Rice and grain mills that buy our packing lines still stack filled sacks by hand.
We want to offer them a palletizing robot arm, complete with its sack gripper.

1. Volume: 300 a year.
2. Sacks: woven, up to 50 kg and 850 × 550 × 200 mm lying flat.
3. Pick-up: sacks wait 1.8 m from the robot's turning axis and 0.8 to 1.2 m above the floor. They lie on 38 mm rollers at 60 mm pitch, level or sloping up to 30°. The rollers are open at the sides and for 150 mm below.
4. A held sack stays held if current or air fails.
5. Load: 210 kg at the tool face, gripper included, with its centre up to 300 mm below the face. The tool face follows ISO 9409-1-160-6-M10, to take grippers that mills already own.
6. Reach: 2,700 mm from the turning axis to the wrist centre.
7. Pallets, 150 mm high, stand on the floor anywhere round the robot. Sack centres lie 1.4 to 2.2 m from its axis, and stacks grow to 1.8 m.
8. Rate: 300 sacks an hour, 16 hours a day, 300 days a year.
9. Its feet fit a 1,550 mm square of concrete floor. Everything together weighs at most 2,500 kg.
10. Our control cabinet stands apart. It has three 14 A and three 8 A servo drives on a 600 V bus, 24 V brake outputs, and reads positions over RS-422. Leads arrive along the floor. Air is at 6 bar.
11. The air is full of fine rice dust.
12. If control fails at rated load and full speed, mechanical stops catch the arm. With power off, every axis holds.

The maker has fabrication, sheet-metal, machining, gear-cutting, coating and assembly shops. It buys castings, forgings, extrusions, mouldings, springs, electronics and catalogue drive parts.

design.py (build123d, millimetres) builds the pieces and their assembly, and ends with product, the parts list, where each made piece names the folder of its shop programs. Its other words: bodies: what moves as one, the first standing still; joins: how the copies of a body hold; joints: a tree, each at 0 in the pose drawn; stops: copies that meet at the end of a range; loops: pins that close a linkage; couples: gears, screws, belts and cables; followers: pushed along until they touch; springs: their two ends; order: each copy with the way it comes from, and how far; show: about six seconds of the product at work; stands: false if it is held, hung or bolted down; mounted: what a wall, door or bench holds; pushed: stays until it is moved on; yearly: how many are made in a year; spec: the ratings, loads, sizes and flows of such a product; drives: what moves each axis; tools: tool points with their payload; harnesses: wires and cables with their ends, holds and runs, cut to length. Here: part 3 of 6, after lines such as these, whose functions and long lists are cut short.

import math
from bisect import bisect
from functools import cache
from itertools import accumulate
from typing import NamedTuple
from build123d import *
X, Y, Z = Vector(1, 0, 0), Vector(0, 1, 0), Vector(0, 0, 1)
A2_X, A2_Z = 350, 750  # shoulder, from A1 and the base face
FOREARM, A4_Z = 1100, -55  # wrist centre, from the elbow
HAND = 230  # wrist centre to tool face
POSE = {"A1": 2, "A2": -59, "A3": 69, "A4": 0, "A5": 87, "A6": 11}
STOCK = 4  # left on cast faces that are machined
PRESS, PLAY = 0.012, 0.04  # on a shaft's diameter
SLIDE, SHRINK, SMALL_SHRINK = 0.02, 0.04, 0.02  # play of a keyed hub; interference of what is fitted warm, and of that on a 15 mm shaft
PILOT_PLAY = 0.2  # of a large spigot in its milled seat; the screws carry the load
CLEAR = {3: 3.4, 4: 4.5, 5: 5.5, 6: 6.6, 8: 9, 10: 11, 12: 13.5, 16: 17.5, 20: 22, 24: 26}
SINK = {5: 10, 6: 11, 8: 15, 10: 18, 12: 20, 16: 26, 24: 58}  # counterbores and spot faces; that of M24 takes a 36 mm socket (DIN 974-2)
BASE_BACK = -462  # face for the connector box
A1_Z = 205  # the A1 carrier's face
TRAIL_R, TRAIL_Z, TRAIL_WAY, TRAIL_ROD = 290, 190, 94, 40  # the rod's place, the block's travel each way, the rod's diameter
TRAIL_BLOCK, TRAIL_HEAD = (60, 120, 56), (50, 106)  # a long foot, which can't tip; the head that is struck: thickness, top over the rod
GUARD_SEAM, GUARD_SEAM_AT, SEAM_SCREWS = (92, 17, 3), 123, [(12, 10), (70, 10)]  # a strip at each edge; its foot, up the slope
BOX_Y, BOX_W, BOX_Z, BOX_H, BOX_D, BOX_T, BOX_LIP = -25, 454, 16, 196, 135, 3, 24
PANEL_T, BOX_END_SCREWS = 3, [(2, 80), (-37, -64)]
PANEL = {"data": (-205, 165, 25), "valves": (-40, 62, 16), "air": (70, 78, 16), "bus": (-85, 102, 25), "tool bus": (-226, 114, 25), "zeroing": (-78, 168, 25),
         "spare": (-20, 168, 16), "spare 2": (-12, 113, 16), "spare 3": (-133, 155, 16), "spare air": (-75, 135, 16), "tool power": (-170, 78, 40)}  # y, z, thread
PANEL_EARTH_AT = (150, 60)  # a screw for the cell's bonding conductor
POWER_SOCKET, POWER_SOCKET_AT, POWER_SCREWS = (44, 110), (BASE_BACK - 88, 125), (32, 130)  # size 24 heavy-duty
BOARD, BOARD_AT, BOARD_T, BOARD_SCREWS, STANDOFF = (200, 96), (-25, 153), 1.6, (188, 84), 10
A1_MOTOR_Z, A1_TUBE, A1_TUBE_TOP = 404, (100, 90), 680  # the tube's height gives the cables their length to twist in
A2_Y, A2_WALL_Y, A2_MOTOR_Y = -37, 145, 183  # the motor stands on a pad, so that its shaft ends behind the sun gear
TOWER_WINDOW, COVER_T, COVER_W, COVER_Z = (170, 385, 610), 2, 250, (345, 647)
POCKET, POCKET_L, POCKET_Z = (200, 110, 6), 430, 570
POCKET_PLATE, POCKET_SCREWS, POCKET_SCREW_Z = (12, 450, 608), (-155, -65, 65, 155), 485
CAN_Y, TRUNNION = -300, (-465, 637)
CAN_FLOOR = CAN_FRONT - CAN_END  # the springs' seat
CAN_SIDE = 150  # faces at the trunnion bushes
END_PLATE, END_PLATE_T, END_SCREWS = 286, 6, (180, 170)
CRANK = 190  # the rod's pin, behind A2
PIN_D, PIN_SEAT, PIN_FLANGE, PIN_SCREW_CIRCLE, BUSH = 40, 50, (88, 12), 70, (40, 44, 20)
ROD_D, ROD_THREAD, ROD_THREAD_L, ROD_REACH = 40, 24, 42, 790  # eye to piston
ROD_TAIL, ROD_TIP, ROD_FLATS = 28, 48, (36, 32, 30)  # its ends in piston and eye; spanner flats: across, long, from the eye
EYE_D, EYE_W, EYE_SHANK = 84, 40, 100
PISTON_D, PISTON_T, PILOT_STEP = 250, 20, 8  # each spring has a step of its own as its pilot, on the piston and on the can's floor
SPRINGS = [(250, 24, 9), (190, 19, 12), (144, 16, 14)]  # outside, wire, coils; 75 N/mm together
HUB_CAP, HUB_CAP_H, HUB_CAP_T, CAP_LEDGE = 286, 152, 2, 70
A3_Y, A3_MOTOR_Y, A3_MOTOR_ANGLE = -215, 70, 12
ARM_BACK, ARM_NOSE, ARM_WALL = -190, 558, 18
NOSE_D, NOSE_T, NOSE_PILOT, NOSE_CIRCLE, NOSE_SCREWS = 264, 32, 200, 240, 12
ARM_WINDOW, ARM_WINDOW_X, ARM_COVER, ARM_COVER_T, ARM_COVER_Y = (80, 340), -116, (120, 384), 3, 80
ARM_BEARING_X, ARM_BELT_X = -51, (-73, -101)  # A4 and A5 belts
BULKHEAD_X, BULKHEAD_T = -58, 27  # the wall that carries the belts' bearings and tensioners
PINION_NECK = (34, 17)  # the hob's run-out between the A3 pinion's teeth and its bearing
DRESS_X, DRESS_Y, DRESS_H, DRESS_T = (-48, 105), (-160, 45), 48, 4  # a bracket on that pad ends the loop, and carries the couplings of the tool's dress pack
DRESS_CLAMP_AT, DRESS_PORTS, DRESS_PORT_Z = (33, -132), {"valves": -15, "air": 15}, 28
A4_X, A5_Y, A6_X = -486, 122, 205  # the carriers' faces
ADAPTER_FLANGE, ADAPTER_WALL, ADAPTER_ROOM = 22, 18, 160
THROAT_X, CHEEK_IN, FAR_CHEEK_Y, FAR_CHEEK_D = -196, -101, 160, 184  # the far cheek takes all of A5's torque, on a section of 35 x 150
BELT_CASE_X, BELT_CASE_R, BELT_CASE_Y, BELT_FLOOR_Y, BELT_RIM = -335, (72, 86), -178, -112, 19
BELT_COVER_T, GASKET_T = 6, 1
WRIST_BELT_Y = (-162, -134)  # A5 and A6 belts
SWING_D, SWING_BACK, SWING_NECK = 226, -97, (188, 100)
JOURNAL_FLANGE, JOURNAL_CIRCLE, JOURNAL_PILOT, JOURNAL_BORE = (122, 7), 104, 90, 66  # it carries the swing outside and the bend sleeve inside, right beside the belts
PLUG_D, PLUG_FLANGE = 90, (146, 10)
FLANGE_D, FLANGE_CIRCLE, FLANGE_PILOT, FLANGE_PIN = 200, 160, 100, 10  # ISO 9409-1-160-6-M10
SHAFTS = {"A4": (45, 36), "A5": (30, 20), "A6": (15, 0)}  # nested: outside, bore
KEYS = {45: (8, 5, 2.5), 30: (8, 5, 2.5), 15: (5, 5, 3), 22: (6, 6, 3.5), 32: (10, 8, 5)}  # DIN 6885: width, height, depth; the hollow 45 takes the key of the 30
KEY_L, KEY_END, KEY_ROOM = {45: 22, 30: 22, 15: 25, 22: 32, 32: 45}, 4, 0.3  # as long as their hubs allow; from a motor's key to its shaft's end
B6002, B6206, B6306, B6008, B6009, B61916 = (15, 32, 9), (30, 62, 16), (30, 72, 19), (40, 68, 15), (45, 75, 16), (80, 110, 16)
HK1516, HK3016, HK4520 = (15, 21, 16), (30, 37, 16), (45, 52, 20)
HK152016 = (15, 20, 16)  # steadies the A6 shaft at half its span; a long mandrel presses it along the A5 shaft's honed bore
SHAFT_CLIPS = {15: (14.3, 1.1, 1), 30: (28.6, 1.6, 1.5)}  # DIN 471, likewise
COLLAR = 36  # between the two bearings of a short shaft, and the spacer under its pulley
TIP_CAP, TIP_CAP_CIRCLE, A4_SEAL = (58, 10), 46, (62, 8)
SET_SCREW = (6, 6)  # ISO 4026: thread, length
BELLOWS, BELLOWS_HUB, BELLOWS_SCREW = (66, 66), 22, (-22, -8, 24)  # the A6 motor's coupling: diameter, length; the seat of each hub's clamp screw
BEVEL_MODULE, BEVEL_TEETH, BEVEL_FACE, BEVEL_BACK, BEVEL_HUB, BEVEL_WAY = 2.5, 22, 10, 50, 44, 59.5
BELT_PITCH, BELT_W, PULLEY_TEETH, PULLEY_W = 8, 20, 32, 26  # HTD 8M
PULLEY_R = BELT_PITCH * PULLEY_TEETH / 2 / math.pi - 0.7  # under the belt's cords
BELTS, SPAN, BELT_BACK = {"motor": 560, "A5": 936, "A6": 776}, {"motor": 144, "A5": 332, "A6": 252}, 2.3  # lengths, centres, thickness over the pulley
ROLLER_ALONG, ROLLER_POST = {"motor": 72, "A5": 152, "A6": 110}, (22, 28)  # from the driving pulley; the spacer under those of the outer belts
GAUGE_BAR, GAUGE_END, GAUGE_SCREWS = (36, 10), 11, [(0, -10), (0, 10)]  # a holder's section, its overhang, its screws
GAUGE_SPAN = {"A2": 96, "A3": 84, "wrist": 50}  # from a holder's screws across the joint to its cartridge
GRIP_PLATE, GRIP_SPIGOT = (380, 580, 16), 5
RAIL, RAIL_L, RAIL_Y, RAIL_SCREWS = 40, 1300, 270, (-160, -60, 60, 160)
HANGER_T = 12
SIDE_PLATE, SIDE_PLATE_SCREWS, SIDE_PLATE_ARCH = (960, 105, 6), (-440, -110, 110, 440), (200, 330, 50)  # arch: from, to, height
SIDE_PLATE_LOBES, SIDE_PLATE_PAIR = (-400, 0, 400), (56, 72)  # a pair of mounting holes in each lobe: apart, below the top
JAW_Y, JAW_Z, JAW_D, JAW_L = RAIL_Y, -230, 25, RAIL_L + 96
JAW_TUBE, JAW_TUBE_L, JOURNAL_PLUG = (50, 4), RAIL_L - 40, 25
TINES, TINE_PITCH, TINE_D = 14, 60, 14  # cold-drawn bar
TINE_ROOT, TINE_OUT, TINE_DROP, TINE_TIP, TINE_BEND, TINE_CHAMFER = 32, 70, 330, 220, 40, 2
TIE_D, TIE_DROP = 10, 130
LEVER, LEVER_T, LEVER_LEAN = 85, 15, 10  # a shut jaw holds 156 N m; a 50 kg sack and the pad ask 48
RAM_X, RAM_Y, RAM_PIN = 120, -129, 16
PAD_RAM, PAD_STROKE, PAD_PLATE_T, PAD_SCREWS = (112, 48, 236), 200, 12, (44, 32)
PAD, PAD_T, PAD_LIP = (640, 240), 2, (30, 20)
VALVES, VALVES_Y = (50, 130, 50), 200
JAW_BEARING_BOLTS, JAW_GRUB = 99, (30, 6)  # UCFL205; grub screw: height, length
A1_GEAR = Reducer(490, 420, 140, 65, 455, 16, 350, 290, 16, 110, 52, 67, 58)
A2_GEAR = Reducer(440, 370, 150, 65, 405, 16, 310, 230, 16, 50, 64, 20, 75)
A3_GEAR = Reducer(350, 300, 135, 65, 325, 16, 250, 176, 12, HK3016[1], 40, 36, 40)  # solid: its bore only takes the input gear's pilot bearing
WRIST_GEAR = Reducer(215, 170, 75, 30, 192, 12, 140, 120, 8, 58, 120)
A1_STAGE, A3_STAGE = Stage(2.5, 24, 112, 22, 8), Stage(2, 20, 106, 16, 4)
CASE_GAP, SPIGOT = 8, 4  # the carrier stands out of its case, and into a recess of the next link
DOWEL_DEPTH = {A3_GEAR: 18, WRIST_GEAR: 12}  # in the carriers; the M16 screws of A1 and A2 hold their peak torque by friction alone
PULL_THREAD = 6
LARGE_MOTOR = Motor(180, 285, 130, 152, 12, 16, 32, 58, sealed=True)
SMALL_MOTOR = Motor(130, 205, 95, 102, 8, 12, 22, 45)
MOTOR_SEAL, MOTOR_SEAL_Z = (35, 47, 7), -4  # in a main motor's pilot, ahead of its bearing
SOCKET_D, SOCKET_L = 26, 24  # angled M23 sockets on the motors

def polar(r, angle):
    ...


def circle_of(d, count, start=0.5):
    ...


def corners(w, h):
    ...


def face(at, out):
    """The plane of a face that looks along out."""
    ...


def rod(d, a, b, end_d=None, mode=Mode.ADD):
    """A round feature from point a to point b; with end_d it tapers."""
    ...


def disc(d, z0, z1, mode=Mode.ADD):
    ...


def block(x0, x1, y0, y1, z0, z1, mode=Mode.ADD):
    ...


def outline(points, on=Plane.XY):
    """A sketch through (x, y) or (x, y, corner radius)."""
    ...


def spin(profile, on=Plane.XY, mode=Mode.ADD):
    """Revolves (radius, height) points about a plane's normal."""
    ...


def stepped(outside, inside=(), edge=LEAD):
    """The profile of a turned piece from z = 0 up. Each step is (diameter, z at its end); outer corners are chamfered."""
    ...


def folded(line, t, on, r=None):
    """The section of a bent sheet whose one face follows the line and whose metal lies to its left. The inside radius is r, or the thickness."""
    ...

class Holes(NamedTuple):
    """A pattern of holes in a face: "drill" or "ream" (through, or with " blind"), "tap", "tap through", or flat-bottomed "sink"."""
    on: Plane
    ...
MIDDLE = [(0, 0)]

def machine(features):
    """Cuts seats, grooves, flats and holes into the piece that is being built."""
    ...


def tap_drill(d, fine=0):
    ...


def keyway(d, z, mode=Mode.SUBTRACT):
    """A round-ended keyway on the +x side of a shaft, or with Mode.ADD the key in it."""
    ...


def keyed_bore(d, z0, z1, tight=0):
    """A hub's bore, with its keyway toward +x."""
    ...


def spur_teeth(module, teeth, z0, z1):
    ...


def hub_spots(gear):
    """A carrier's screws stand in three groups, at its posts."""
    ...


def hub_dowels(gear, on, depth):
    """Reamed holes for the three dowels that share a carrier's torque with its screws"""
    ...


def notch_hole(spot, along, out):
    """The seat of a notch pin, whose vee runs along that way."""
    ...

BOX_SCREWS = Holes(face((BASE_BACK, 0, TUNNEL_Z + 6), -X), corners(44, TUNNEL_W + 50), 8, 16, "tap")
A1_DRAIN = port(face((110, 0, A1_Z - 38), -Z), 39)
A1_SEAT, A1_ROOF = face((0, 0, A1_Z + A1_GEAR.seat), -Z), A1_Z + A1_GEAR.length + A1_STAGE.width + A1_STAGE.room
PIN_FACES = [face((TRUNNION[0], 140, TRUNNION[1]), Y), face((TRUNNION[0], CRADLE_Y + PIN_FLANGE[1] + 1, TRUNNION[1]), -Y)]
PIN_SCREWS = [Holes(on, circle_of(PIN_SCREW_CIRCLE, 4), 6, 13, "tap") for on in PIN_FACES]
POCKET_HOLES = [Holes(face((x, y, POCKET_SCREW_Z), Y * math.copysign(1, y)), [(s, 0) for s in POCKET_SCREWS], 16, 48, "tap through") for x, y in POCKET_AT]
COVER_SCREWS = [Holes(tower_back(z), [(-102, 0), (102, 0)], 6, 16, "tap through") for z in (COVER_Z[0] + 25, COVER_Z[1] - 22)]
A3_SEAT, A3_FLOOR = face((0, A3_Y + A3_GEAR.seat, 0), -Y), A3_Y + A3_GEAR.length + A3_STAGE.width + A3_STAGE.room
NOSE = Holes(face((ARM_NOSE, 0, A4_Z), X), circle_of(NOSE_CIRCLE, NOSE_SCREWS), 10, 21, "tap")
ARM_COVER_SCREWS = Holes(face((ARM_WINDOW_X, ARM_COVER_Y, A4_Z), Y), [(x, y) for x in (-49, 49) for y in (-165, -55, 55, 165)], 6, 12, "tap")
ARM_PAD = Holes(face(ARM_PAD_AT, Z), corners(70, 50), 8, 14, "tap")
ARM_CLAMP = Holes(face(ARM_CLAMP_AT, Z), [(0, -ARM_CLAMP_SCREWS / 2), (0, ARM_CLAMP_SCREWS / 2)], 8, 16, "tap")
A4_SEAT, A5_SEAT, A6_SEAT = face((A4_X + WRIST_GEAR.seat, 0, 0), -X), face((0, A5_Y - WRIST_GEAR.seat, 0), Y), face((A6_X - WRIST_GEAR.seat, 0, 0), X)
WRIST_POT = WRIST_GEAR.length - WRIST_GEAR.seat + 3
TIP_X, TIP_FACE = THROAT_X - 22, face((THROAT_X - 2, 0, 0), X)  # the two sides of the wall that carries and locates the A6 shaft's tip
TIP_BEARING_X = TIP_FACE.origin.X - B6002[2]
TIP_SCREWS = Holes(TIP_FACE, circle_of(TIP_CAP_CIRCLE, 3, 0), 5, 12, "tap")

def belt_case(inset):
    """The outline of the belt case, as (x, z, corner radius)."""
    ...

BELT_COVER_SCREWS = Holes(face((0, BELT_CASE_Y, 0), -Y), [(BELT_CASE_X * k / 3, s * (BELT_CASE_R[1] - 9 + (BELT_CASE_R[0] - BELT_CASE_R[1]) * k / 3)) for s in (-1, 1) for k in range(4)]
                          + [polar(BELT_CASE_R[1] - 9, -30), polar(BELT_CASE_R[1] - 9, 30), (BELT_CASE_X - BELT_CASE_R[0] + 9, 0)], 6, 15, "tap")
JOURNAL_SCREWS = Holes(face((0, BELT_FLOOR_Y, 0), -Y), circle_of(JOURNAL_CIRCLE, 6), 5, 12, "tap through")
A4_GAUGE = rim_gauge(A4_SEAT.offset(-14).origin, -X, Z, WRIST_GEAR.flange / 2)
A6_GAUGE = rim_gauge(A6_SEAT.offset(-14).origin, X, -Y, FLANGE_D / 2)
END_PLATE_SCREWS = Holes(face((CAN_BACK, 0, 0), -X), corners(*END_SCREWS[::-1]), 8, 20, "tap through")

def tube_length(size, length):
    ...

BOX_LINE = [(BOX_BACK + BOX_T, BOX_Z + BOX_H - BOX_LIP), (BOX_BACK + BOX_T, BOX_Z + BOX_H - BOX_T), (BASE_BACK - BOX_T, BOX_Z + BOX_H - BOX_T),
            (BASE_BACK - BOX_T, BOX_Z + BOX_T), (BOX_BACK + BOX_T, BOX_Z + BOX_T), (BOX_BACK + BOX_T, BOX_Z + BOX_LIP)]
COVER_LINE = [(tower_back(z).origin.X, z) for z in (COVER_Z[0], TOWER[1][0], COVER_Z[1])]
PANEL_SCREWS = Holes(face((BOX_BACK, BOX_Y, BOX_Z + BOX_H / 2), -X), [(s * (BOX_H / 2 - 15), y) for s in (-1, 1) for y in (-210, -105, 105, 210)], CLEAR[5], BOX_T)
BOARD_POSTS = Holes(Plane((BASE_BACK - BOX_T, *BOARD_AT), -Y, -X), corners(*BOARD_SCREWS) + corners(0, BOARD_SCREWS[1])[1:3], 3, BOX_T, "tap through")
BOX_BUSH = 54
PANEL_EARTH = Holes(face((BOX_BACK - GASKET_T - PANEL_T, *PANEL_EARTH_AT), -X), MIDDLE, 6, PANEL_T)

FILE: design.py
@cache
def make_guard_seam():
    long, high, thick = GUARD_SEAM
    with BuildPart() as seam:
        extrude(outline([(0, 0), (long, 0), (long, high, 5), (0, high, 5)]), thick)
        machine([Holes(face((0, 0, thick), Z), SEAM_SCREWS, CLEAR[5], thick)])
    return seam.part


def make_connector_box():
    with BuildPart() as box:
        extrude(folded(BOX_LINE, BOX_T, Plane.XZ.offset(-BOX_Y)), BOX_W / 2, both=True)
        inside = BOX_SCREWS.on.offset(BOX_T)
        machine([Holes(inside, BOX_SCREWS.spots, CLEAR[8], BOX_T), Holes(inside, MIDDLE, BOX_BUSH, BOX_T), PANEL_SCREWS, BOARD_POSTS])
    return box.part


BOX_END_OUTLINE = [(x, y, 2 * BOX_T) for x, y in corners(BOX_D, BOX_H)]
BOX_END_THREADS = Holes(face((0, 0, 0), -Z), [(x, -y) for x, y in BOX_END_SCREWS], 5, BOX_T, "tap through")  # for an accessory bracket; screws close them


def make_box_end():
    with BuildPart() as end:
        extrude(outline(BOX_END_OUTLINE), BOX_T)
        machine([BOX_END_THREADS])
    return end.part


POWER_FACE = face((BASE_BACK - BOX_D / 2 - POWER_SOCKET_AT[0], POWER_SOCKET_AT[1] - BOX_Z - BOX_H / 2, BOX_T), Z)
POWER_HOLES = Holes(POWER_FACE, corners(*POWER_SCREWS), CLEAR[4], BOX_T)
EARTH_HOLE = Holes(face((-35, -65, 0), -Z), MIDDLE, CLEAR[6], BOX_T)
EARTH_WASHER = (6.4, 11, 0.7)  # DIN 6798; its teeth bite through the coating


def make_socket_end():
    with BuildPart() as end:
        extrude(outline(BOX_END_OUTLINE), BOX_T)
        extrude(outline([(x, y, 2) for x, y in corners(POWER_SOCKET[0] - 8, POWER_SOCKET[1] + 2)], POWER_FACE), -BOX_T, mode=Mode.SUBTRACT)
        machine([POWER_HOLES, EARTH_HOLE])
    return end.part


def make_connector_panel():
    with BuildPart() as panel:
        with BuildSketch():
            RectangleRounded(BOX_W + 2 * BOX_T, BOX_H, 5)
            with Locations([(y, x) for x, y in PANEL_SCREWS.spots]):
                Circle(CLEAR[5] / 2, mode=Mode.SUBTRACT)
            for y, z, thread in (*PANEL.values(), (*PANEL_EARTH_AT, PANEL_EARTH.d)):
                with Locations((BOX_Y - y, z - BOX_Z - BOX_H / 2)):
                    Circle(thread / 2 + 0.25, mode=Mode.SUBTRACT)
        extrude(amount=PANEL_T)
    return panel.part


def make_panel_gasket():
    with BuildPart() as gasket:
        with BuildSketch():
            RectangleRounded(BOX_W + 2 * BOX_T, BOX_H, 5)
            RectangleRounded(BOX_W - 14, BOX_H - 2 * BOX_LIP, 3, mode=Mode.SUBTRACT)
            with Locations([(y, x) for x, y in PANEL_SCREWS.spots]):
                Circle(CLEAR[5] / 2, mode=Mode.SUBTRACT)
        extrude(amount=GASKET_T)
    return gasket.part


def make_resolver_board():
    with BuildPart() as board:
        with BuildSketch():
            Rectangle(*BOARD)
            with Locations(BOARD_POSTS.spots):
                Circle(1.6, mode=Mode.SUBTRACT)
        extrude(amount=BOARD_T)
    return board.part


def make_rear_cover():
    with BuildPart() as cover:
        extrude(folded(COVER_LINE, COVER_T, Plane.XZ), COVER_W / 2, both=True)
        machine([Holes(holes.on.offset(COVER_T), holes.spots, CLEAR[6], COVER_T + 1) for holes in COVER_SCREWS])
    return cover.part


DRESS_LINE = [(DRESS_X[0], 0), (DRESS_X[1], 0), (DRESS_X[1], DRESS_H)]
DRESS_CLAMP = Holes(Plane((*DRESS_CLAMP_AT, DRESS_T), Y, Z), ARM_CLAMP.spots, CLEAR[8], DRESS_T)
DRESS_HOLES = {name: Holes(face((DRESS_X[1], y, DRESS_PORT_Z), X), MIDDLE, 16.5, DRESS_T) for name, y in DRESS_PORTS.items()}


def make_dress_bracket():
    with BuildPart() as bracket:
        extrude(folded(DRESS_LINE, DRESS_T, Plane.XZ.offset(-DRESS_Y[0])), DRESS_Y[1] - DRESS_Y[0], dir=Y)
        machine([Holes(face((0, 0, DRESS_T), Z), ARM_PAD.spots, CLEAR[8], DRESS_T), DRESS_CLAMP, *DRESS_HOLES.values()])
    return bracket.part


def make_fork_pocket():
    return tube_length(POCKET, POCKET_L)


def make_pocket_plate():
    thick, low, high = POCKET_PLATE
    with BuildPart() as plate:
        with BuildSketch():
            with Locations((0, (low + high) / 2 - POCKET_SCREW_Z)):
                RectangleRounded(POCKET_L, high - low, 8)
            with Locations(POCKET_HOLES[0].spots):
                Circle(CLEAR[16] / 2, mode=Mode.SUBTRACT)
        extrude(amount=thick)
    return plate.part


def make_end_plate():
    with BuildPart() as plate:
        with BuildSketch():
            Circle(END_PLATE / 2)
            with Locations(END_PLATE_SCREWS.spots):
                Circle(CLEAR[8] / 2, mode=Mode.SUBTRACT)
        extrude(amount=END_PLATE_T)
    return plate.part


HUB_CAP_LINE, HUB_CAP_ROUND = [(CLEAR[10] / 2, HUB_CAP_H - HUB_CAP_T), (HUB_CAP / 2 - HUB_CAP_T, HUB_CAP_H - HUB_CAP_T), (HUB_CAP / 2 - HUB_CAP_T, 1)], 70  # the rim stands clear of the cast ledge


def make_hub_cap():
    with BuildPart() as cap:
        revolve(folded(HUB_CAP_LINE, HUB_CAP_T, Plane.XZ, HUB_CAP_ROUND), Axis.Z)
    return cap.part


def make_arm_cover():
    with BuildPart() as cover:
        with BuildSketch():
            RectangleRounded(*ARM_COVER, 20)
            with Locations(ARM_COVER_SCREWS.spots):
                Circle(CLEAR[6] / 2, mode=Mode.SUBTRACT)
        extrude(amount=ARM_COVER_T)
    return cover.part


def make_arm_gasket():
    with BuildPart() as gasket:
        with BuildSketch():
            RectangleRounded(*ARM_COVER, 20)
            RectangleRounded(*ARM_WINDOW, 24, mode=Mode.SUBTRACT)
            with Locations(ARM_COVER_SCREWS.spots):
                Circle(CLEAR[6] / 2, mode=Mode.SUBTRACT)
        extrude(amount=GASKET_T)
    return gasket.part


def make_belt_cover():
    with BuildPart() as cover:
        extrude(outline(belt_case(0)), BELT_COVER_T)
        machine([Holes(face((0, 0, BELT_COVER_T), Z), BELT_COVER_SCREWS.spots, CLEAR[6], BELT_COVER_T)])
    return cover.part


def make_belt_gasket():
    with BuildPart() as gasket:
        extrude(outline(belt_case(0)), GASKET_T)
        extrude(outline(belt_case(BELT_RIM)), GASKET_T, mode=Mode.SUBTRACT)
        machine([Holes(face((0, 0, GASKET_T), Z), BELT_COVER_SCREWS.spots, CLEAR[6], GASKET_T)])
    return gasket.part


# ---------------------------------------------------------------- turned pieces, as outside and inside steps
A1_TUBE_Z = A1_Z - 25
ADAPTER_L = A4_X + SPIGOT + FOREARM - ARM_NOSE
FLANGE_T = HAND - A6_X + SPIGOT
CROSS_SHAFT_Y = 22  # where a shaft ends in its bevel gear, from the cones' tip
PULLEY_END = {name: PULLEY_W / 2 - y for name, y in zip(("A5", "A6"), WRIST_BELT_Y)}
A3_PINION_L = A3_MOTOR_Y - 8 - A3_FLOOR + A3_STAGE.width + 2
PINION_BORE, PINION_RING = LARGE_MOTOR.shaft + PRESS - SHRINK, (46, 52, 40)  # the ring closes the A3 pinion's slotted hub
SLEEVE_X = ARM_BACK + 8
SLEEVE_L = BULKHEAD_X + 2 + B6008[2] - SLEEVE_X
JOURNAL_L = JOURNAL_FLANGE[1] + SWING_BACK - BELT_FLOOR_Y + B61916[2]
OUTER_BEARING = (*[STOCK - BELT_FLOOR_Y - B6206[2]] * 2, A6_SEAT.origin.X - WRIST_POT - B6206[2], JOURNAL_FLANGE[1] - BELT_FLOOR_Y - B6306[2])  # of each short shaft, from the cones' tip
BEVEL_TOE = 22  # from the cones' tip to a mitre gear's front
BEVEL_KEY = 38.5  # and to the middle of its key
SPACERS = {"long_spacer": (B6206[0], COLLAR, PULLEY_END["A5"] - PULLEY_W - OUTER_BEARING[0] - B6206[2]),  # shaft, outside, length
           "short_spacer": (B6206[0], COLLAR, PULLEY_END["A6"] - PULLEY_W - OUTER_BEARING[1] - B6206[2]),
           "tip_spacer": (B6002[0], 20, TIP_BEARING_X + SPAN["A6"] + BEVEL_TOE), "tensioner_post": (10, *ROLLER_POST)}
ROD_SHOULDER = ROD_TAIL + ROD_REACH - EYE_SHANK  # the eye is tightened against it to 500 N m


def trunnion_steps(reach):
    """A flanged pin whose shoulder, at that distance from its flange, locates the can."""
    return [(PIN_FLANGE[0], PIN_FLANGE[1]), (PIN_SEAT - PLAY, PIN_FLANGE[1] + reach - 0.3), (PIN_D - 2 * PLAY, PIN_FLANGE[1] + reach + BUSH[2] - 1)], []


def tube_steps(size, seat, end):
    """A cable tube that is bonded in up to its collar."""
    return [(size[0] - PLAY, seat), (size[0] + 3, end)], [(size[1], end)]


def collared(far_bearing, end):
    """A short shaft whose two bearings are pressed up to a collar."""
    return [(d, z - CROSS_SHAFT_Y) for d, z in ((B6206[0] + PRESS, BEVEL_BACK + B6206[2]), (COLLAR, far_bearing), (B6206[0] + PRESS, end))]


def sleeve_steps(belt_x):
    """A sleeve that is shrunk on a wrist motor's shaft, carries its pulley, and runs in a bearing beyond the belt."""
    return ([(52, belt_x - PULLEY_W / 2 - SLEEVE_X), (SHAFTS["A4"][0] + PRESS, SLEEVE_L - B6008[2]), (B6008[0] + PRESS, SLEEVE_L)],
            [(SMALL_MOTOR.shaft + PRESS - SHRINK, ARM_BACK + SMALL_MOTOR.shaft_l + 1 - SLEEVE_X), (30, SLEEVE_L)])


def needle_seats(bore, length):
    """A hollow shaft's bore, with a seat for a needle bearing at each end."""
    return [(bore + 1, HK1516[2] + 1), (bore, length - HK1516[2] - 1), (bore + 1, length)]


TURNED = {
    "a1_cable_tube": tube_steps(A1_TUBE, A1_MOTOR_Z - A1_TUBE_Z, A1_TUBE_TOP - A1_TUBE_Z),
    "long_trunnion": trunnion_steps(PIN_FACES[0].origin.Y - CAN_Y - CAN_SIDE),
    "short_trunnion": trunnion_steps(CAN_Y - CAN_SIDE - PIN_FACES[1].origin.Y),
    "crank_pin": ([(60, 8), (PIN_D - PLAY, 8 + EYE_W + 2.5 + 56)], [(CLEAR[12], 8 + EYE_W + 2.5 + 56)]),
    "piston_rod": ([(ROD_THREAD, ROD_TAIL + len(SPRINGS) * PILOT_STEP), (ROD_D - 2 * PLAY, ROD_SHOULDER), (ROD_THREAD, ROD_SHOULDER + ROD_TIP)], []),
    "piston": ([(PISTON_D, PISTON_T), *((outside - 2 * wire - 3, PISTON_T + k * PILOT_STEP) for k, (outside, wire, _) in enumerate(SPRINGS, 1))],
               [(SINK[ROD_THREAD], PISTON_T), (ROD_THREAD + 0.5, PISTON_T + len(SPRINGS) * PILOT_STEP)]),
    "wrist_adapter": ([(NOSE_PILOT - PILOT_PLAY, 6), (NOSE_D, 6 + ADAPTER_FLANGE), (WRIST_GEAR.flange, 6 + ADAPTER_L)],
                      [(ADAPTER_ROOM, 6 + ADAPTER_L - SPIGOT - ADAPTER_WALL), (A4_SEAL[0], 6 + ADAPTER_L - SPIGOT - ADAPTER_WALL + A4_SEAL[1]), (54, 6 + ADAPTER_L - SPIGOT), (WRIST_GEAR.hub, 6 + ADAPTER_L)]),
    "tool_flange": ([(FLANGE_D, FLANGE_T)], [(WRIST_GEAR.hub, SPIGOT), (0, FLANGE_T - 8), (FLANGE_PILOT, FLANGE_T)]),
    "swing_journal": ([JOURNAL_FLANGE, (JOURNAL_PILOT - SLIDE, JOURNAL_L - B61916[2] - 0.5), (B61916[0] + PRESS, JOURNAL_L)], [(B6306[1], B6306[2] + 0.5), (JOURNAL_BORE, JOURNAL_L)]),
    "centring_plug": ([PLUG_FLANGE, (PLUG_D - PLAY, PLUG_FLANGE[1] + FAR_CHEEK_Y - A5_Y - 0.5), (WRIST_GEAR.bore - PLAY, PLUG_FLANGE[1] + FAR_CHEEK_Y - A5_Y + 6)], []),
    "a5_cross_shaft": (collared(OUTER_BEARING[0], PULLEY_END["A5"]), []),
    "a6_cross_shaft": (collared(OUTER_BEARING[1], PULLEY_END["A6"]), []),
    "bend_sleeve": (collared(OUTER_BEARING[3], PULLEY_END["A6"]), needle_seats(SHAFTS["A5"][1], PULLEY_END["A6"] - CROSS_SHAFT_Y)),
    "flange_shaft": (collared(OUTER_BEARING[2], A6_X - 16), []),
    "a4_drive_sleeve": sleeve_steps(ARM_BELT_X[0]), "a5_drive_sleeve": sleeve_steps(ARM_BELT_X[1]),
    **{name: ([(outside, length)], [(shaft + 0.5, length)]) for name, (shaft, outside, length) in SPACERS.items()},
    "tip_cap": ([TIP_CAP], [(27, 6), (0, TIP_CAP[1])]),
    "a1_pinion": ([(A1_STAGE.module * (A1_STAGE.pinion + 2), A1_STAGE.width + 4)], [(PINION_BORE, A1_STAGE.width + 4)]),
    "a3_pinion": ([(PINION_RING[0] + SHRINK, 62), (HK4520[0] + PRESS, A3_PINION_L - A3_STAGE.width - PINION_NECK[1]), (PINION_NECK[0], A3_PINION_L - A3_STAGE.width),
                   (A3_STAGE.module * (A3_STAGE.pinion + 2), A3_PINION_L)], [(PINION_BORE, 53), (0, A3_PINION_L)]),
    "jaw_journal": ([(JAW_TUBE[0] - 2 * JAW_TUBE[1] - 0.5, JOURNAL_PLUG), (JAW_TUBE[0], JOURNAL_PLUG + 6), (JAW_D - PLAY, JOURNAL_PLUG + (JAW_L - JAW_TUBE_L) / 2)], []),
}
# The long shafts: where each begins and ends, and where its keys sit, along the wrist's x (the bend shaft: y)
SLEEVE_AT = 45  # a wrist reducer's key, from its carrier's face
COUPLING_X = SLEEVE_X + BELLOWS[1] / 2 - FOREARM
LONG_SHAFTS = {"a4_shaft": (SHAFTS["A4"], ARM_BELT_X[0] - FOREARM - PULLEY_W / 2, A4_X + 70, (ARM_BELT_X[0] - FOREARM, A4_X + SLEEVE_AT)),
               "a5_shaft": (SHAFTS["A5"], ARM_BELT_X[1] - FOREARM - PULLEY_W / 2, -SPAN["A5"] - CROSS_SHAFT_Y, (ARM_BELT_X[1] - FOREARM, -SPAN["A5"] - BEVEL_KEY)),
               "a6_shaft": (SHAFTS["A6"], COUPLING_X + 8, TIP_FACE.origin.X + 4, (-SPAN["A6"] - (BEVEL_TOE + BEVEL_BACK) / 2,)),
               "bend_shaft": (SHAFTS["A6"], -PULLEY_END["A5"] - 2, A5_Y - 16, (WRIST_BELT_Y[0], A5_Y - SLEEVE_AT))}
SHAFT_KEYS = {"a5_cross_shaft": (BEVEL_KEY, -WRIST_BELT_Y[0]), "a6_cross_shaft": (BEVEL_KEY, -WRIST_BELT_Y[1]),
              "flange_shaft": (BEVEL_KEY, A6_X - SLEEVE_AT), "bend_sleeve": (BEVEL_KEY, -WRIST_BELT_Y[1])}
SLEEVE_KEYS = {name: x - SLEEVE_X for name, x in zip(("a4_drive_sleeve", "a5_drive_sleeve"), ARM_BELT_X)}
STEADY_X = (sum(LONG_SHAFTS["a5_shaft"][1:3]) - HK152016[2]) / 2
# Where the circlip grooves begin: behind the A5 shaft's bearing; behind the A6 shaft's gear and ahead of its tip bearing
SHAFT_GROOVES = {"a5_shaft": [-SPAN["A5"] - BEVEL_BACK - B6206[2] - SHAFT_CLIPS[30][1]], "a6_shaft": [-SPAN["A6"] - BEVEL_BACK - SHAFT_CLIPS[15][1], TIP_FACE.origin.X]}
UNDERSIDE, TOOL_FACE = face((0, 0, 0), -Z), face((0, 0, FLANGE_T), Z)
TOOL_SCREWS, TOOL_PIN = circle_of(FLANGE_CIRCLE, 6), [(FLANGE_CIRCLE / 2, 0)]
TRUNNION_HOLES = [Holes(UNDERSIDE, PIN_SCREWS[0].spots, CLEAR[6], PIN_FLANGE[1]), Holes(UNDERSIDE, PIN_SCREWS[0].spots, SINK[6], 6, "sink")]
A4_NOTCH = notch_hole((WRIST_GEAR.flange / 2, 0, A4_GAUGE.on.origin.X - GAUGE_SPAN["wrist"] + FOREARM - ARM_NOSE + 6), Z, X)
A6_NOTCH = notch_hole((0, FLANGE_D / 2, A6_GAUGE.on.origin.X + GAUGE_SPAN["wrist"] - A6_X + SPIGOT), Z, Y)
JIG_DRILLED = {"wrist_adapter": [A4_NOTCH], "tool_flange": [A6_NOTCH], "tip_cap": [Holes(UNDERSIDE, TIP_SCREWS.spots, CLEAR[5], TIP_CAP[1])]}
DRILLED = {"long_trunnion": TRUNNION_HOLES, "short_trunnion": TRUNNION_HOLES,
           "wrist_adapter": [Holes(UNDERSIDE.offset(-6), NOSE.spots, CLEAR[10], ADAPTER_FLANGE),
                             Holes(UNDERSIDE.offset(SPIGOT + ADAPTER_WALL - 6 - ADAPTER_L), hub_spots(WRIST_GEAR), CLEAR[8], ADAPTER_WALL),
                             hub_dowels(WRIST_GEAR, UNDERSIDE.offset(SPIGOT + ADAPTER_WALL - 6 - ADAPTER_L), ADAPTER_WALL)],
           "tool_flange": [Holes(TOOL_FACE, hub_spots(WRIST_GEAR), CLEAR[8], FLANGE_T - SPIGOT), Holes(TOOL_FACE, hub_spots(WRIST_GEAR), SINK[8], 12, "sink"),
                           Holes(TOOL_FACE, TOOL_SCREWS, 10, 17, "tap"), Holes(TOOL_FACE, TOOL_PIN, FLANGE_PIN, 12, "ream"), hub_dowels(WRIST_GEAR, TOOL_FACE, FLANGE_T - SPIGOT)],
           "swing_journal": [Holes(UNDERSIDE, JOURNAL_SCREWS.spots, CLEAR[5], JOURNAL_FLANGE[1]), Holes(UNDERSIDE, JOURNAL_SCREWS.spots, SINK[5], JOURNAL_FLANGE[1] - 3, "sink")],
           "centring_plug": [Holes(UNDERSIDE, hub_spots(WRIST_GEAR), CLEAR[8], PLUG_FLANGE[1]),
                             Holes(UNDERSIDE, hub_dowels(WRIST_GEAR, UNDERSIDE, 0).spots, CLEAR[10], PLUG_FLANGE[1])]}  # room for the dowels' ends


def turned(name):
    """A piece from its steps, with its holes and keyways."""
    with BuildPart() as piece:
        spin(stepped(*TURNED[name]))
        if name in DRILLED | JIG_DRILLED:
            machine(DRILLED.get(name, []) + JIG_DRILLED.get(name, []))
        if name in SLEEVE_KEYS:
            keyway(SHAFTS["A4"][0], SLEEVE_KEYS[name])
            keyed_bore(SMALL_MOTOR.shaft, 0, SLEEVE_L, SHRINK - PRESS)
        for at in SHAFT_KEYS.get(name, ()):
            keyway(30, at - CROSS_SHAFT_Y)
    return piece.part


def shaft_profile(name):
    (d, bore), start, end, _ = LONG_SHAFTS[name]
    return [(r, start + z) for r, z in stepped([(d + PRESS, end - start)], needle_seats(bore, end - start) if bore else [])]


def long_shaft(name):
    (d, _), _, _, keys = LONG_SHAFTS[name]
    with BuildPart() as shaft:
        spin(shaft_profile(name))
        for at in keys:
            keyway(d, at)
        for at in SHAFT_GROOVES.get(name, ()):
            root, wide, _ = SHAFT_CLIPS[d]
            spin([(root / 2, at), (d, at), (d, at + wide), (root / 2, at + wide)], mode=Mode.SUBTRACT)
    return shaft.part


def make_a1_pinion():
    with BuildPart() as pinion:
        spur_teeth(A1_STAGE.module, A1_STAGE.pinion, 0, A1_STAGE.width + 4)
        spin(stepped(*TURNED["a1_pinion"]), mode=Mode.INTERSECT)
        keyed_bore(LARGE_MOTOR.shaft, 0, A1_STAGE.width + 4, SHRINK - PRESS)
    return pinion.part


A3_SLOT_L = LARGE_MOTOR.shaft_l - 8 - KEY_END + 1


def make_a3_pinion():
    with BuildPart() as pinion:
        spur_teeth(A3_STAGE.module, A3_STAGE.pinion, A3_PINION_L - A3_STAGE.width, A3_PINION_L)
        disc(60, 0, A3_PINION_L - A3_STAGE.width)
        spin(stepped(*TURNED["a3_pinion"]), mode=Mode.INTERSECT)
        with BuildSketch(face((10, 0, 0), X)):  # an open slot takes the motor's key
            SlotOverall(2 * A3_SLOT_L, KEYS[LARGE_MOTOR.shaft][0])
        extrude(amount=20, mode=Mode.SUBTRACT)
    return pinion.part


def make_a1_cable_tube():
    return turned("a1_cable_tube")


def make_long_trunnion():
    return turned("long_trunnion")


def make_short_trunnion():
    return turned("short_trunnion")


def make_crank_pin():
    return turned("crank_pin")


def make_piston_rod():
    across, long, back = ROD_FLATS
    with BuildPart() as piston_rod:
        spin(stepped(*TURNED["piston_rod"]))
        for side in (1, -1):
            block(side * across / 2, side * ROD_D, -ROD_D, ROD_D, ROD_SHOULDER - back - long / 2, ROD_SHOULDER - back + long / 2, Mode.SUBTRACT)
    return piston_rod.part


def make_piston():
    return turned("piston")


def make_wrist_adapter():
    return turned("wrist_adapter")


def make_tool_flange():
    return turned("tool_flange")


def make_swing_journal():
    return turned("swing_journal")


def make_centring_plug():
    return turned("centring_plug")


def make_a5_cross_shaft():
    return turned("a5_cross_shaft")


def make_a6_cross_shaft():
    return turned("a6_cross_shaft")


def make_bend_sleeve():
    return turned("bend_sleeve")


def make_flange_shaft():
    return turned("flange_shaft")


def make_a4_drive_sleeve():
    return turned("a4_drive_sleeve")


def make_a5_drive_sleeve():
    return turned("a5_drive_sleeve")


def make_long_spacer():
    return turned("long_spacer")


def make_short_spacer():
    return turned("short_spacer")


def make_tip_spacer():
    return turned("tip_spacer")


def make_tensioner_post():
    return turned("tensioner_post")


def make_tip_cap():
    return turned("tip_cap")


def make_jaw_journal():
    return turned("jaw_journal")


def make_a4_shaft():
    return long_shaft("a4_shaft")


def make_a5_shaft():
    return long_shaft("a5_shaft")


def make_a6_shaft():
    return long_shaft("a6_shaft")


def make_bend_shaft():
    return long_shaft("bend_shaft")

# ---------------------------------------------------------------- trailing stop and gauge holders
TRAIL_BORE = Holes(face((0, TRAIL_BLOCK[1] / 2, 0), Y), MIDDLE, TRAIL_ROD, TRAIL_BLOCK[1], "ream")


def make_trailing_stop():
    (wide, long, high), (thick, top) = TRAIL_BLOCK, TRAIL_HEAD
    half = [(long / 2, -high / 2), (long / 2, high / 2), (thick / 2, high / 2), (thick / 2, top)]
    with BuildPart() as stop:
        extrude(outline(half + [(-p[0], *p[1:]) for p in half[::-1]], Plane.YZ), wide / 2, both=True)
        machine([TRAIL_BORE])
    return stop.part


def gauge_thread(span):
    return Holes(face((span, 0, GAUGE_BAR[1]), Z), MIDDLE, 10, GAUGE_BAR[1], "tap through")


GAUGE_HOLES = Holes(face((0, 0, GAUGE_BAR[1]), Z), GAUGE_SCREWS, CLEAR[6], GAUGE_BAR[1])


def gauge_holder(span):
    with BuildPart() as holder:
        with BuildSketch():
            with Locations((span / 2, 0)):
                RectangleRounded(span + 2 * GAUGE_END, GAUGE_BAR[0], 5)
        extrude(amount=GAUGE_BAR[1])
        machine([GAUGE_HOLES, gauge_thread(span)])
    return holder.part


def make_a2_gauge_holder():
    return gauge_holder(GAUGE_SPAN["A2"])


def make_a3_gauge_holder():
    return gauge_holder(GAUGE_SPAN["A3"])


def make_wrist_gauge_holder():
    return gauge_holder(GAUGE_SPAN["wrist"])


# ---------------------------------------------------------------- gripper
RAIL_Z = -GRIP_PLATE[2] - RAIL / 2
RAIL_SECTION = [tuple(Vector(x, y).rotate(Axis.Z, 90 * k))[:2] for k in range(4)
                for x, y in ((18, -20), (20, -18), (20, -4), (15.5, -4), (15.5, -9), (12.5, -9), (8, -4.5), (8, 4.5), (12.5, 9), (15.5, 9), (15.5, 4), (20, 4))]  # 40 x 40, slot 8
RAM_Z = JAW_Z + round(polar(LEVER, LEVER_LEAN)[0])
BRACKET, BRACKET_FORK, BRACKET_SLOT, BRACKET_SCREWS = (90, 40, 16), (21.4, 32), 48, 68
TINE_X = [(k - (TINES - 1) / 2) * TINE_PITCH for k in range(TINES)]
RAIL_HOLES = [Holes(face(out * RAIL / 2, out), [(x, 0) for x in spots], CLEAR[6], RAIL) for out, spots in ((Z, RAIL_SCREWS), (Y, SIDE_PLATE_SCREWS))]
RAIL_ENDS = [Holes(face((s * RAIL_L / 2, 0, 0), X * s), MIDDLE, 8, 24, "tap") for s in (1, -1)]
PLATE_TOP = face((0, 0, 0), Z)
VALVE_SCREWS = Holes(Plane((0, VALVES_Y, 0), Y, Z), [(0, s * (VALVES[1] / 2 - 7)) for s in (-1, 1)], 5, GRIP_PLATE[2], "tap through")
GRIP_HOLDER = Holes(face((-172, VALVES_Y, 0), Z), MIDDLE, 10, GRIP_PLATE[2], "tap through")
BRACKET_THREADS = Holes(PLATE_TOP, [(s * (RAM_X + k * BRACKET_SCREWS / 2), s * RAM_Y) for s in (1, -1) for k in (-1, 1)], 10, GRIP_PLATE[2], "tap through")
HOSE_WAYS = Holes(VALVE_SCREWS.on, [(0, y) for y in (-34, 0, 34)], 30, GRIP_PLATE[2], "sink")  # under the valves' ports
SIDE_PLATE_THREADS = Holes(face((0, -RAIL / 2, SIDE_PLATE[2]), Z), [(x, 0) for x in SIDE_PLATE_SCREWS], 6, SIDE_PLATE[2], "tap through")
PLATE_HOLES = [Holes(PLATE_TOP, TOOL_SCREWS, CLEAR[10], GRIP_PLATE[2]), Holes(PLATE_TOP, TOOL_PIN, FLANGE_PIN + 0.05, GRIP_PLATE[2], "ream"),
               Holes(PLATE_TOP, [(x, y) for y in (-RAIL_Y, RAIL_Y) for x in RAIL_SCREWS], 6, GRIP_PLATE[2], "tap through"), VALVE_SCREWS, GRIP_HOLDER, BRACKET_THREADS, HOSE_WAYS,
               Holes(PLATE_TOP.offset(GRIP_SPIGOT), corners(*PAD_SCREWS), CLEAR[6], GRIP_PLATE[2] + GRIP_SPIGOT), Holes(PLATE_TOP.offset(GRIP_SPIGOT), corners(*PAD_SCREWS), SINK[6], 7, "sink")]
HANGER_THREADS = Holes(face((0, 0, HANGER_T), Z), [(s * JAW_Y, JAW_Z + k * JAW_BEARING_BOLTS / 2) for s in (-1, 1) for k in (-1, 1)], 12, HANGER_T, "tap through")
PAD_LINE = [(-PAD[1] / 2 - PAD_LIP[0], PAD_LIP[1]), (-PAD[1] / 2, 0), (PAD[1] / 2, 0), (PAD[1] / 2 + PAD_LIP[0], PAD_LIP[1])]
BRACKET_DROP = -GRIP_PLATE[2] - RAM_Z
BRACKET_HOLES = [Holes(PLATE_TOP, [(-BRACKET_SCREWS / 2, 0), (BRACKET_SCREWS / 2, 0)], CLEAR[10], BRACKET[2]),
                 Holes(face((BRACKET_FORK[1] / 2, 0, -BRACKET_DROP), X), MIDDLE, RAM_PIN, BRACKET_FORK[1], "ream")]


def make_gripper_plate():
    with BuildPart() as plate:
        Box(*GRIP_PLATE, align=(Align.CENTER, Align.CENTER, Align.MAX))
        spin(stepped([(FLANGE_PILOT - PILOT_PLAY, GRIP_SPIGOT + 3)]), Plane.XY.offset(-3))  # spigot for the ISO 9409-1 flange
        machine(PLATE_HOLES)
    return plate.part


def make_gripper_rail():
    with BuildPart() as rail:
        extrude(outline(RAIL_SECTION, Plane.YZ), RAIL_L / 2, both=True)
        rod(tap_drill(8), -X * RAIL_L, X * RAIL_L, mode=Mode.SUBTRACT)
        machine(RAIL_HOLES + RAIL_ENDS)
    return rail.part


def make_side_plate():
    (long, high, thick), (start, end, rise) = SIDE_PLATE, SIDE_PLATE_ARCH
    half = [(start - 20, -high, 15), (start, rise - high, 25), (end, rise - high, 25), (end + 20, -high, 15), (long / 2 - 30, -high, 25), (long / 2, 0)]
    with BuildPart() as plate:
        extrude(outline(half + [(-p[0], *p[1:]) for p in half[::-1]]), thick)
        apart, down = SIDE_PLATE_PAIR
        machine([SIDE_PLATE_THREADS, Holes(face((0, -down, thick), Z), [(x + s * apart / 2, 0) for x in SIDE_PLATE_LOBES for s in (-1, 1)], CLEAR[10], thick)])
    return plate.part


def make_hanger():
    top, foot = -GRIP_PLATE[2], JAW_Z - JAW_BEARING_BOLTS / 2 - 20
    half = [(JAW_Y - 38, top - 62, 30), (JAW_Y - 38, foot, 25), (JAW_Y + 38, foot, 25), (JAW_Y + 38, top, 12)]
    with BuildPart() as hanger:
        extrude(outline(half + [(-x, y, r) for x, y, r in half[::-1]]), HANGER_T)
        machine([HANGER_THREADS, Holes(HANGER_THREADS.on, [(-RAIL_Y, RAIL_Z), (RAIL_Y, RAIL_Z)], CLEAR[8], HANGER_T),
                 Holes(HANGER_THREADS.on, [(-JAW_Y, JAW_Z), (JAW_Y, JAW_Z)], JAW_D + 5, HANGER_T)])
    return hanger.part


TINE_HOLES = Holes(face((0, JAW_TUBE[0] / 2, 0), Y), [(x, 0) for x in TINE_X], TINE_D + 0.2, JAW_TUBE[0] + 1)


def make_jaw_shaft():
    with BuildPart() as shaft:
        rod(JAW_TUBE[0], -X * JAW_TUBE_L / 2, X * JAW_TUBE_L / 2)
        rod(JAW_TUBE[0] - 2 * JAW_TUBE[1], -X * JAW_TUBE_L, X * JAW_TUBE_L, mode=Mode.SUBTRACT)
        machine([TINE_HOLES])
    return shaft.part


def make_tine():
    with BuildPart() as tine:
        with BuildLine(Plane.YZ):
            FilletPolyline((-TINE_ROOT, 0), (TINE_OUT, 0), (TINE_OUT, -TINE_DROP), (-TINE_TIP, -TINE_DROP), radius=TINE_BEND)
        with BuildSketch(Plane.XZ.offset(TINE_ROOT)):
            Circle(TINE_D / 2)
        sweep()
        chamfer(tine.faces().filter_by(GeomType.PLANE).edges(), TINE_CHAMFER)
    return tine.part


TIE_L = (TINES - 1) * TINE_PITCH + 30


def make_tie_rod():
    with BuildPart() as tie:
        rod(TIE_D, -X * TIE_L / 2, X * TIE_L / 2)
    return tie.part


def make_jaw_lever():
    with BuildPart() as lever:
        with BuildSketch():
            add(outline([(-46, -40, 34), (46, -40, 34), (17, LEVER + 20, 16), (-17, LEVER + 20, 16)]))
            Circle(JAW_TUBE[0] / 2 + 0.1, mode=Mode.SUBTRACT)
            with Locations((0, LEVER)):
                Circle(RAM_PIN / 2, mode=Mode.SUBTRACT)
        extrude(amount=LEVER_T)
    return lever.part


def make_pressure_pad():
    with BuildPart() as plate:
        extrude(folded(PAD_LINE, PAD_T, Plane.YZ), PAD[0] / 2, both=True)
        machine([Holes(face((0, 0, PAD_T), Z), corners(*PAD_SCREWS), CLEAR[6], PAD_T)])
    return plate.part


def make_cylinder_bracket():
    (long, wide, foot), (gap, fork) = BRACKET, BRACKET_FORK
    with BuildPart() as bracket:
        end = -BRACKET_DROP - wide / 2
        half = [(gap / 2, end + BRACKET_SLOT, 6), (gap / 2, end), (fork / 2, end), (fork / 2, -foot, 8), (long / 2, -foot), (long / 2, 0)]
        extrude(outline(half + [(-p[0], *p[1:]) for p in half[::-1]], Plane.XZ), wide / 2, both=True)
        machine(BRACKET_HOLES)
    return bracket.part


# ---------------------------------------------------------------- counterbalance springs, drawn as the room that they take
EYE_AT = Vector(A2_X, A2_Z) + Vector(polar(CRANK, 90 - POSE["A2"])) - Vector(TRUNNION)  # the rod's eye, from the trunnions
PISTON_X = EYE_AT.length - ROD_REACH
SPRING_SEATS = [(0, CAN_FLOOR), (PILOT_STEP, CAN_FLOOR), (2 * PILOT_STEP, CAN_FLOOR - PILOT_STEP)]  # over the piston's face, and along the can
SPRING_FITTED = [x - PISTON_X - step for step, x in SPRING_SEATS]


def coil(outside, wire, length):
    with BuildPart() as spring:
        disc(outside, 0, length)
        disc(outside - 2 * wire, 0, length, Mode.SUBTRACT)
    return spring.part


def make_outer_spring():
    return coil(*SPRINGS[0][:2], SPRING_FITTED[0])


def make_inner_spring():
    return coil(*SPRINGS[1][:2], SPRING_FITTED[1])


def make_core_spring():
    return coil(*SPRINGS[2][:2], SPRING_FITTED[2])


# ---------------------------------------------------------------- bought: cycloidal reducers
def levels(gear):
    """Along a reducer: the back of the carrier's output plate, and the front and back of its holding plate."""
    return [round(gear.length * f) for f in ((0.3, 0.62, 0.84) if gear.sun else (0.34, 0.74, 1))]


def pin_ring(gear):
    """The radius of the ring of pins, and of a pin."""
    r = round(gear.body * 0.465)
    return r, round(r * 1.2 / gear.pins, 1)


def posts(gear):
    """Where the carrier's posts stand, and their diameter."""
    r = gear.sun + gear.planet or (gear.hub + gear.bore) / 4
    return circle_of(2 * r, 3 if gear.sun else 6), round(gear.hub * 0.18)


def cranks(gear):
    """Where the crankshafts stand, and their diameter."""
    return circle_of(2 * (gear.sun + gear.planet), 3 if gear.sun else 0, 0), round(gear.hub * 0.13)


@cache
def ring(bore, outside, z0, z1):
    with BuildPart() as piece:
        disc(outside, z0, z1)
        disc(bore, z0, z1, Mode.SUBTRACT)
    return piece.part


@cache
def make_reducer_case(gear):
    (plate, holder, end), (r, pin) = levels(gear), pin_ring(gear)
    with BuildPart() as case:
        spin(stepped([(gear.flange, gear.seat - CASE_GAP), (gear.body - PILOT_PLAY, end - CASE_GAP)], [(2 * r, end - CASE_GAP)]), Plane.XY.offset(CASE_GAP))
        with BuildSketch(Plane.XY.offset(plate)):
            with PolarLocations(r, gear.pins, 180 / gear.pins):
                Circle(pin)
        extrude(amount=holder - plate)
        front, spots = face((0, 0, CASE_GAP), -Z), circle_of(gear.case_circle, gear.case_screws)
        machine([Holes(front, spots, CLEAR[gear.screw], gear.seat - CASE_GAP), Holes(front, spots, SINK[gear.screw], gear.screw + 1, "sink")])
    return case.part


@cache
def make_reducer_carrier(gear):
    plate, holder, end = levels(gear)
    with BuildPart() as carrier:
        spin(stepped([(gear.hub - PILOT_PLAY, plate)], [(gear.bore, plate)]))
        spin(stepped([(gear.hub - PILOT_PLAY, end - holder)], [(gear.bore, end - holder)]), Plane.XY.offset(holder))
        for x, y in posts(gear)[0]:
            rod(posts(gear)[1], (x, y, plate), (x, y, holder))
        machine([Holes(UNDERSIDE, hub_spots(gear), gear.screw, gear.screw + 9), Holes(face((0, 0, end), Z), *cranks(gear), end - 10)])
        if gear in DOWEL_DEPTH:
            machine([hub_dowels(gear, UNDERSIDE, DOWEL_DEPTH[gear])])
        if gear == A1_GEAR:  # oil way to the base's drain plug
            machine([Holes(face((A1_DRAIN.on.origin.X, 0, 0), -Z), MIDDLE, 14, 11)])
    return carrier.part


def make_main_bearing(gear, rear):
    """The preloaded angular-contact pair between case and carrier, each as one ring"""
    plate, holder, _ = levels(gear)
    wide = plate - CASE_GAP - 7
    return Pos(0, 0, holder if rear else plate - wide) * ring(gear.hub - PILOT_PLAY + PLAY, 2 * pin_ring(gear)[0], 0, wide)


def make_lip_seal(shaft, seat, z, wide):
    """A ring in its seat, with a lip that presses on the shaft."""
    r = shaft / 2
    with BuildPart() as seal:
        spin([(seat / 2, 0), (seat / 2, wide), (r + 1, wide), (r - 0.8, wide / 2 + 0.5), (r - 0.8, wide / 2 - 0.5), (r + 1, 0)], Plane.XY.offset(z))
    return seal.part


def make_reducer_seal(gear):
    return make_lip_seal(gear.hub, 2 * pin_ring(gear)[0], CASE_GAP + 1, 5)


def throw(gear):
    return round(pin_ring(gear)[1] * 0.4, 1)


@cache
def make_cycloid_disc(gear):
    """One lobe fewer than the ring has pins. The disc is drawn riding with the carrier, its lobes just clear of the pins"""
    (plate, holder, _), (r, pin), lobes, e = levels(gear), pin_ring(gear), gear.pins - 1, throw(gear)
    mean = r - pin - 2 * e - 0.2
    with BuildPart() as cycloid:
        with BuildSketch():
            Polygon([polar(mean + e * rise, (k + step) * 360 / lobes) for k in range(lobes) for step, rise in ((-0.12, 1), (0.12, 1), (0.38, -1), (0.62, -1))], align=None)
            Circle(gear.bore / 2 + e, mode=Mode.SUBTRACT)
            for spots, d in ((posts(gear)[0], posts(gear)[1] + 2 * e + PLAY), (cranks(gear)[0], cranks(gear)[1] + 14)):
                for spot in spots:
                    with Locations(spot):
                        Circle(d / 2, mode=Mode.SUBTRACT)
        extrude(amount=(holder - plate) / 2 - 0.6)
    return cycloid.part


def disc_places(gear):
    plate, holder, _ = levels(gear)
    return [Pos(throw(gear), 0, plate), Pos(-throw(gear), 0, (plate + holder) / 2)]


@cache
def make_crankshaft(gear):
    """Two eccentrics with their roller cages, and the spur gear at its pitch circle"""
    (plate, holder, end), d = levels(gear), cranks(gear)[1]
    with BuildPart() as crank:
        disc(d - PLAY, 10, gear.length)
        for place in disc_places(gear):
            rod(d + 14 - PLAY, place.position, place.position + Z * (holder - plate) / 2)
        disc(2 * gear.planet - 0.4, end + 3, gear.length)
    return crank.part


def centre_gear(gear, stage):
    """The wheel of the spur stage, and the sun gear at its pitch circle"""
    spur_teeth(stage.module, stage.wheel, gear.length + 2, gear.length + 2 + stage.width)
    disc(2 * gear.sun - 0.4, levels(gear)[2] + 0.5, gear.length + 2)


def make_a1_centre_gear():
    with BuildPart() as centre:
        centre_gear(A1_GEAR, A1_STAGE)
        disc(A1_TUBE[0] + 10, 0, 2 * A1_GEAR.length, Mode.SUBTRACT)
    return centre.part


def make_a1_centre_bearing():
    return ring(A1_TUBE[0], A1_TUBE[0] + 10, levels(A1_GEAR)[2] + 3, A1_ROOF - A1_Z - 0.05)


A3_PILOT_Z = levels(A3_GEAR)[2] - HK3016[2] - 1


def make_a3_centre_gear():
    """Solid, with a journal at each end."""
    floor = A3_FLOOR - A3_Y
    with BuildPart() as centre:
        centre_gear(A3_GEAR, A3_STAGE)
        disc(COLLAR, A3_GEAR.length, floor - 0.5)
        disc(B6206[0] + PRESS, A3_PILOT_Z - 1, floor + B6206[2] - 1)
    return centre.part


class Hub(NamedTuple):
    """A keyed hub. On a 15 mm shaft it is shrunk on; on the others it slides, and its set screw lies at z, toward -y."""
    shaft: float
    z: float
    rim: float

    @property
    def shrunk(self):
        return self.shaft == SHAFTS["A6"][0]


def hub_bore(hub, z0, z1):
    keyed_bore(hub.shaft, z0, z1, (SMALL_SHRINK if hub.shrunk else -SLIDE) - PRESS)
    if not hub.shrunk:
        rod(SET_SCREW[0], (0, 0, hub.z), (0, -hub.rim - 5, hub.z), mode=Mode.SUBTRACT)


def pulley_hub(bore):
    return Hub(bore, 0, round(PULLEY_R - 4))


def bevel_hub(bore):
    return Hub(bore, BEVEL_BACK - 8, BEVEL_HUB / 2)


A2_SHAFT_END = A2_MOTOR_Y - LARGE_MOTOR.shaft_l - A2_Y
PULLER_THREADS = Holes(face((0, 0, -PULLEY_W / 2), -Z), circle_of(48, 2), PULL_THREAD, PULLEY_W, "tap through")  # in a shrunk pulley
COUPLING_SCREWS = [Holes(face((*BELLOWS_SCREW[:2], s * BELLOWS_SCREW[2]), -Y), MIDDLE, 8, BELLOWS[0] / 2 + 4, "tap through") for s in (-1, 1)]


def make_a2_input_gear():
    """A solid sun gear, drawn at its pitch circle, with a hub behind it that is shrunk on the motor's shaft"""
    with BuildPart() as gear:
        disc(2 * A2_GEAR.sun - 0.4, levels(A2_GEAR)[2] + 1, A2_GEAR.length + 2)
        disc(60, A2_GEAR.length + 2, A2_SHAFT_END + 48)
        keyed_bore(LARGE_MOTOR.shaft, A2_SHAFT_END, A2_SHAFT_END + 48, SHRINK - PRESS)
    return gear.part


def make_input_sleeve(bore):
    """A wrist reducer's double eccentric with its roller cages, drawn round"""
    with BuildPart() as sleeve:
        disc(WRIST_GEAR.bore - PLAY, 16, 70)
        keyed_bore(bore, 0, WRIST_GEAR.length)
    return sleeve.part


# ---------------------------------------------------------------- bought: servo motors
def motor_levels(motor):
    """Along a motor: the stator's two ends, the rear shield, and where the resolver's cap begins."""
    return [round(motor.length * f) for f in (0.16, 0.58, 0.76, 0.84)]


def socket_mouth(motor, k):
    """The mouth of the power (0) or resolver (1) socket."""
    out = motor.side / 2 + 16
    if motor == LARGE_MOTOR:
        return face((out, SOCKET_L, motor.length * 0.8 - 40 + 40 * k), Y)
    return face((out, 40 * k - 20, motor.length * 0.78 - SOCKET_L), -Z)


@cache
def make_motor_housing(motor):
    first, _, shield, cap = motor_levels(motor)
    with BuildPart() as housing:
        with BuildSketch():
            RectangleRounded(motor.side, motor.side, motor.screw)
        extrude(amount=motor.flange)
        for z0, z1, side in ((motor.flange, first, motor.side - 2), (first, shield - 40, motor.side - 8), (shield - 40, cap, motor.side - 2)):
            with BuildSketch(Plane.XY.offset(z0)):
                Rectangle(side, side)
                with Locations(corners(motor.screws + motor.screw * 1.5, motor.screws + motor.screw * 1.5)):  # fluted corners clear the screws
                    Circle(motor.screw * 2.4, mode=Mode.SUBTRACT)
            extrude(amount=z1 - z0)
        spin([(0, cap), (motor.side * 0.43, cap), (motor.side * 0.41, motor.length - 4, 8), (motor.side * 0.2, motor.length - 4), (motor.side * 0.18, motor.length), (0, motor.length)])
        for x, y in corners(motor.side * 0.42, motor.side * 0.42):  # the cap's screws
            rod(9, (x, y, cap), (x, y, motor.length))
        spin(stepped([(motor.pilot - PILOT_PLAY / 2, 6)]), Plane.XY.offset(-4))
        for k in (0, 1):
            mouth = socket_mouth(motor, k)
            knee = mouth.offset(-SOCKET_L).origin
            rod(SOCKET_D - 2, knee - X * 22, knee + X * 10)
            rod(SOCKET_D, mouth.offset(-SOCKET_L - 14).origin, mouth.origin)
        disc(motor.side - 24, first - 8, shield, Mode.SUBTRACT)
        disc(motor.side * 0.6, cap, motor.length - 10, Mode.SUBTRACT)
        disc(2 * motor.shaft + 8, 4, cap, Mode.SUBTRACT)
        disc(motor.shaft + 4, -4, 4, Mode.SUBTRACT)
        if motor.sealed:
            disc(MOTOR_SEAL[1], MOTOR_SEAL_Z, MOTOR_SEAL_Z + MOTOR_SEAL[2], Mode.SUBTRACT)
        machine([Holes(face((0, 0, motor.flange), Z), corners(motor.screws, motor.screws), CLEAR[motor.screw], motor.flange)])
    return housing.part


@cache
def make_motor_stator(motor):
    first, last, *_ = motor_levels(motor)
    with BuildPart() as stator:
        with BuildSketch(Plane.XY.offset(first + 10)):
            Circle(motor.side / 2 - 12)
            with PolarLocations(motor.side * 0.32, 12):
                Rectangle(motor.side * 0.08, motor.side * 0.07, mode=Mode.SUBTRACT)
        extrude(amount=last - first - 20)
        for z in (first, last - 10):  # winding heads
            disc(motor.side * 0.68, z, z + 10)
        disc(motor.side / 2 + 2, first, last, Mode.SUBTRACT)
    return stator.part


@cache
def make_motor_rotor(motor):
    first, last, *_ = motor_levels(motor)
    with BuildPart() as rotor:
        steps = [(motor.shaft + PRESS, MOTOR_SEAL_Z if motor.sealed else 0), (motor.shaft + 3, first + 10), (motor.side / 2, last - 10), (motor.shaft + 3, motor.length - 13)]
        spin(stepped([(d, z + motor.shaft_l) for d, z in steps]), Plane.XY.offset(-motor.shaft_l))
        keyway(motor.shaft, KEY_END + KEY_L[motor.shaft] / 2 - motor.shaft_l, mode=Mode.ADD)
    return rotor.part


def make_motor_bearing(motor, rear):
    return Pos(0, 0, motor_levels(motor)[2] if rear else 4) * ring(motor.shaft + 3 + PLAY, 2 * motor.shaft + 8, 0, 15)


def make_motor_seal():
    shaft, seat, wide = MOTOR_SEAL
    return make_lip_seal(shaft, seat + 0.3, MOTOR_SEAL_Z, wide)


def make_motor_brake(motor):
    _, last, shield, _ = motor_levels(motor)
    return ring(motor.shaft + 4, motor.side - 34, last + 5, shield)
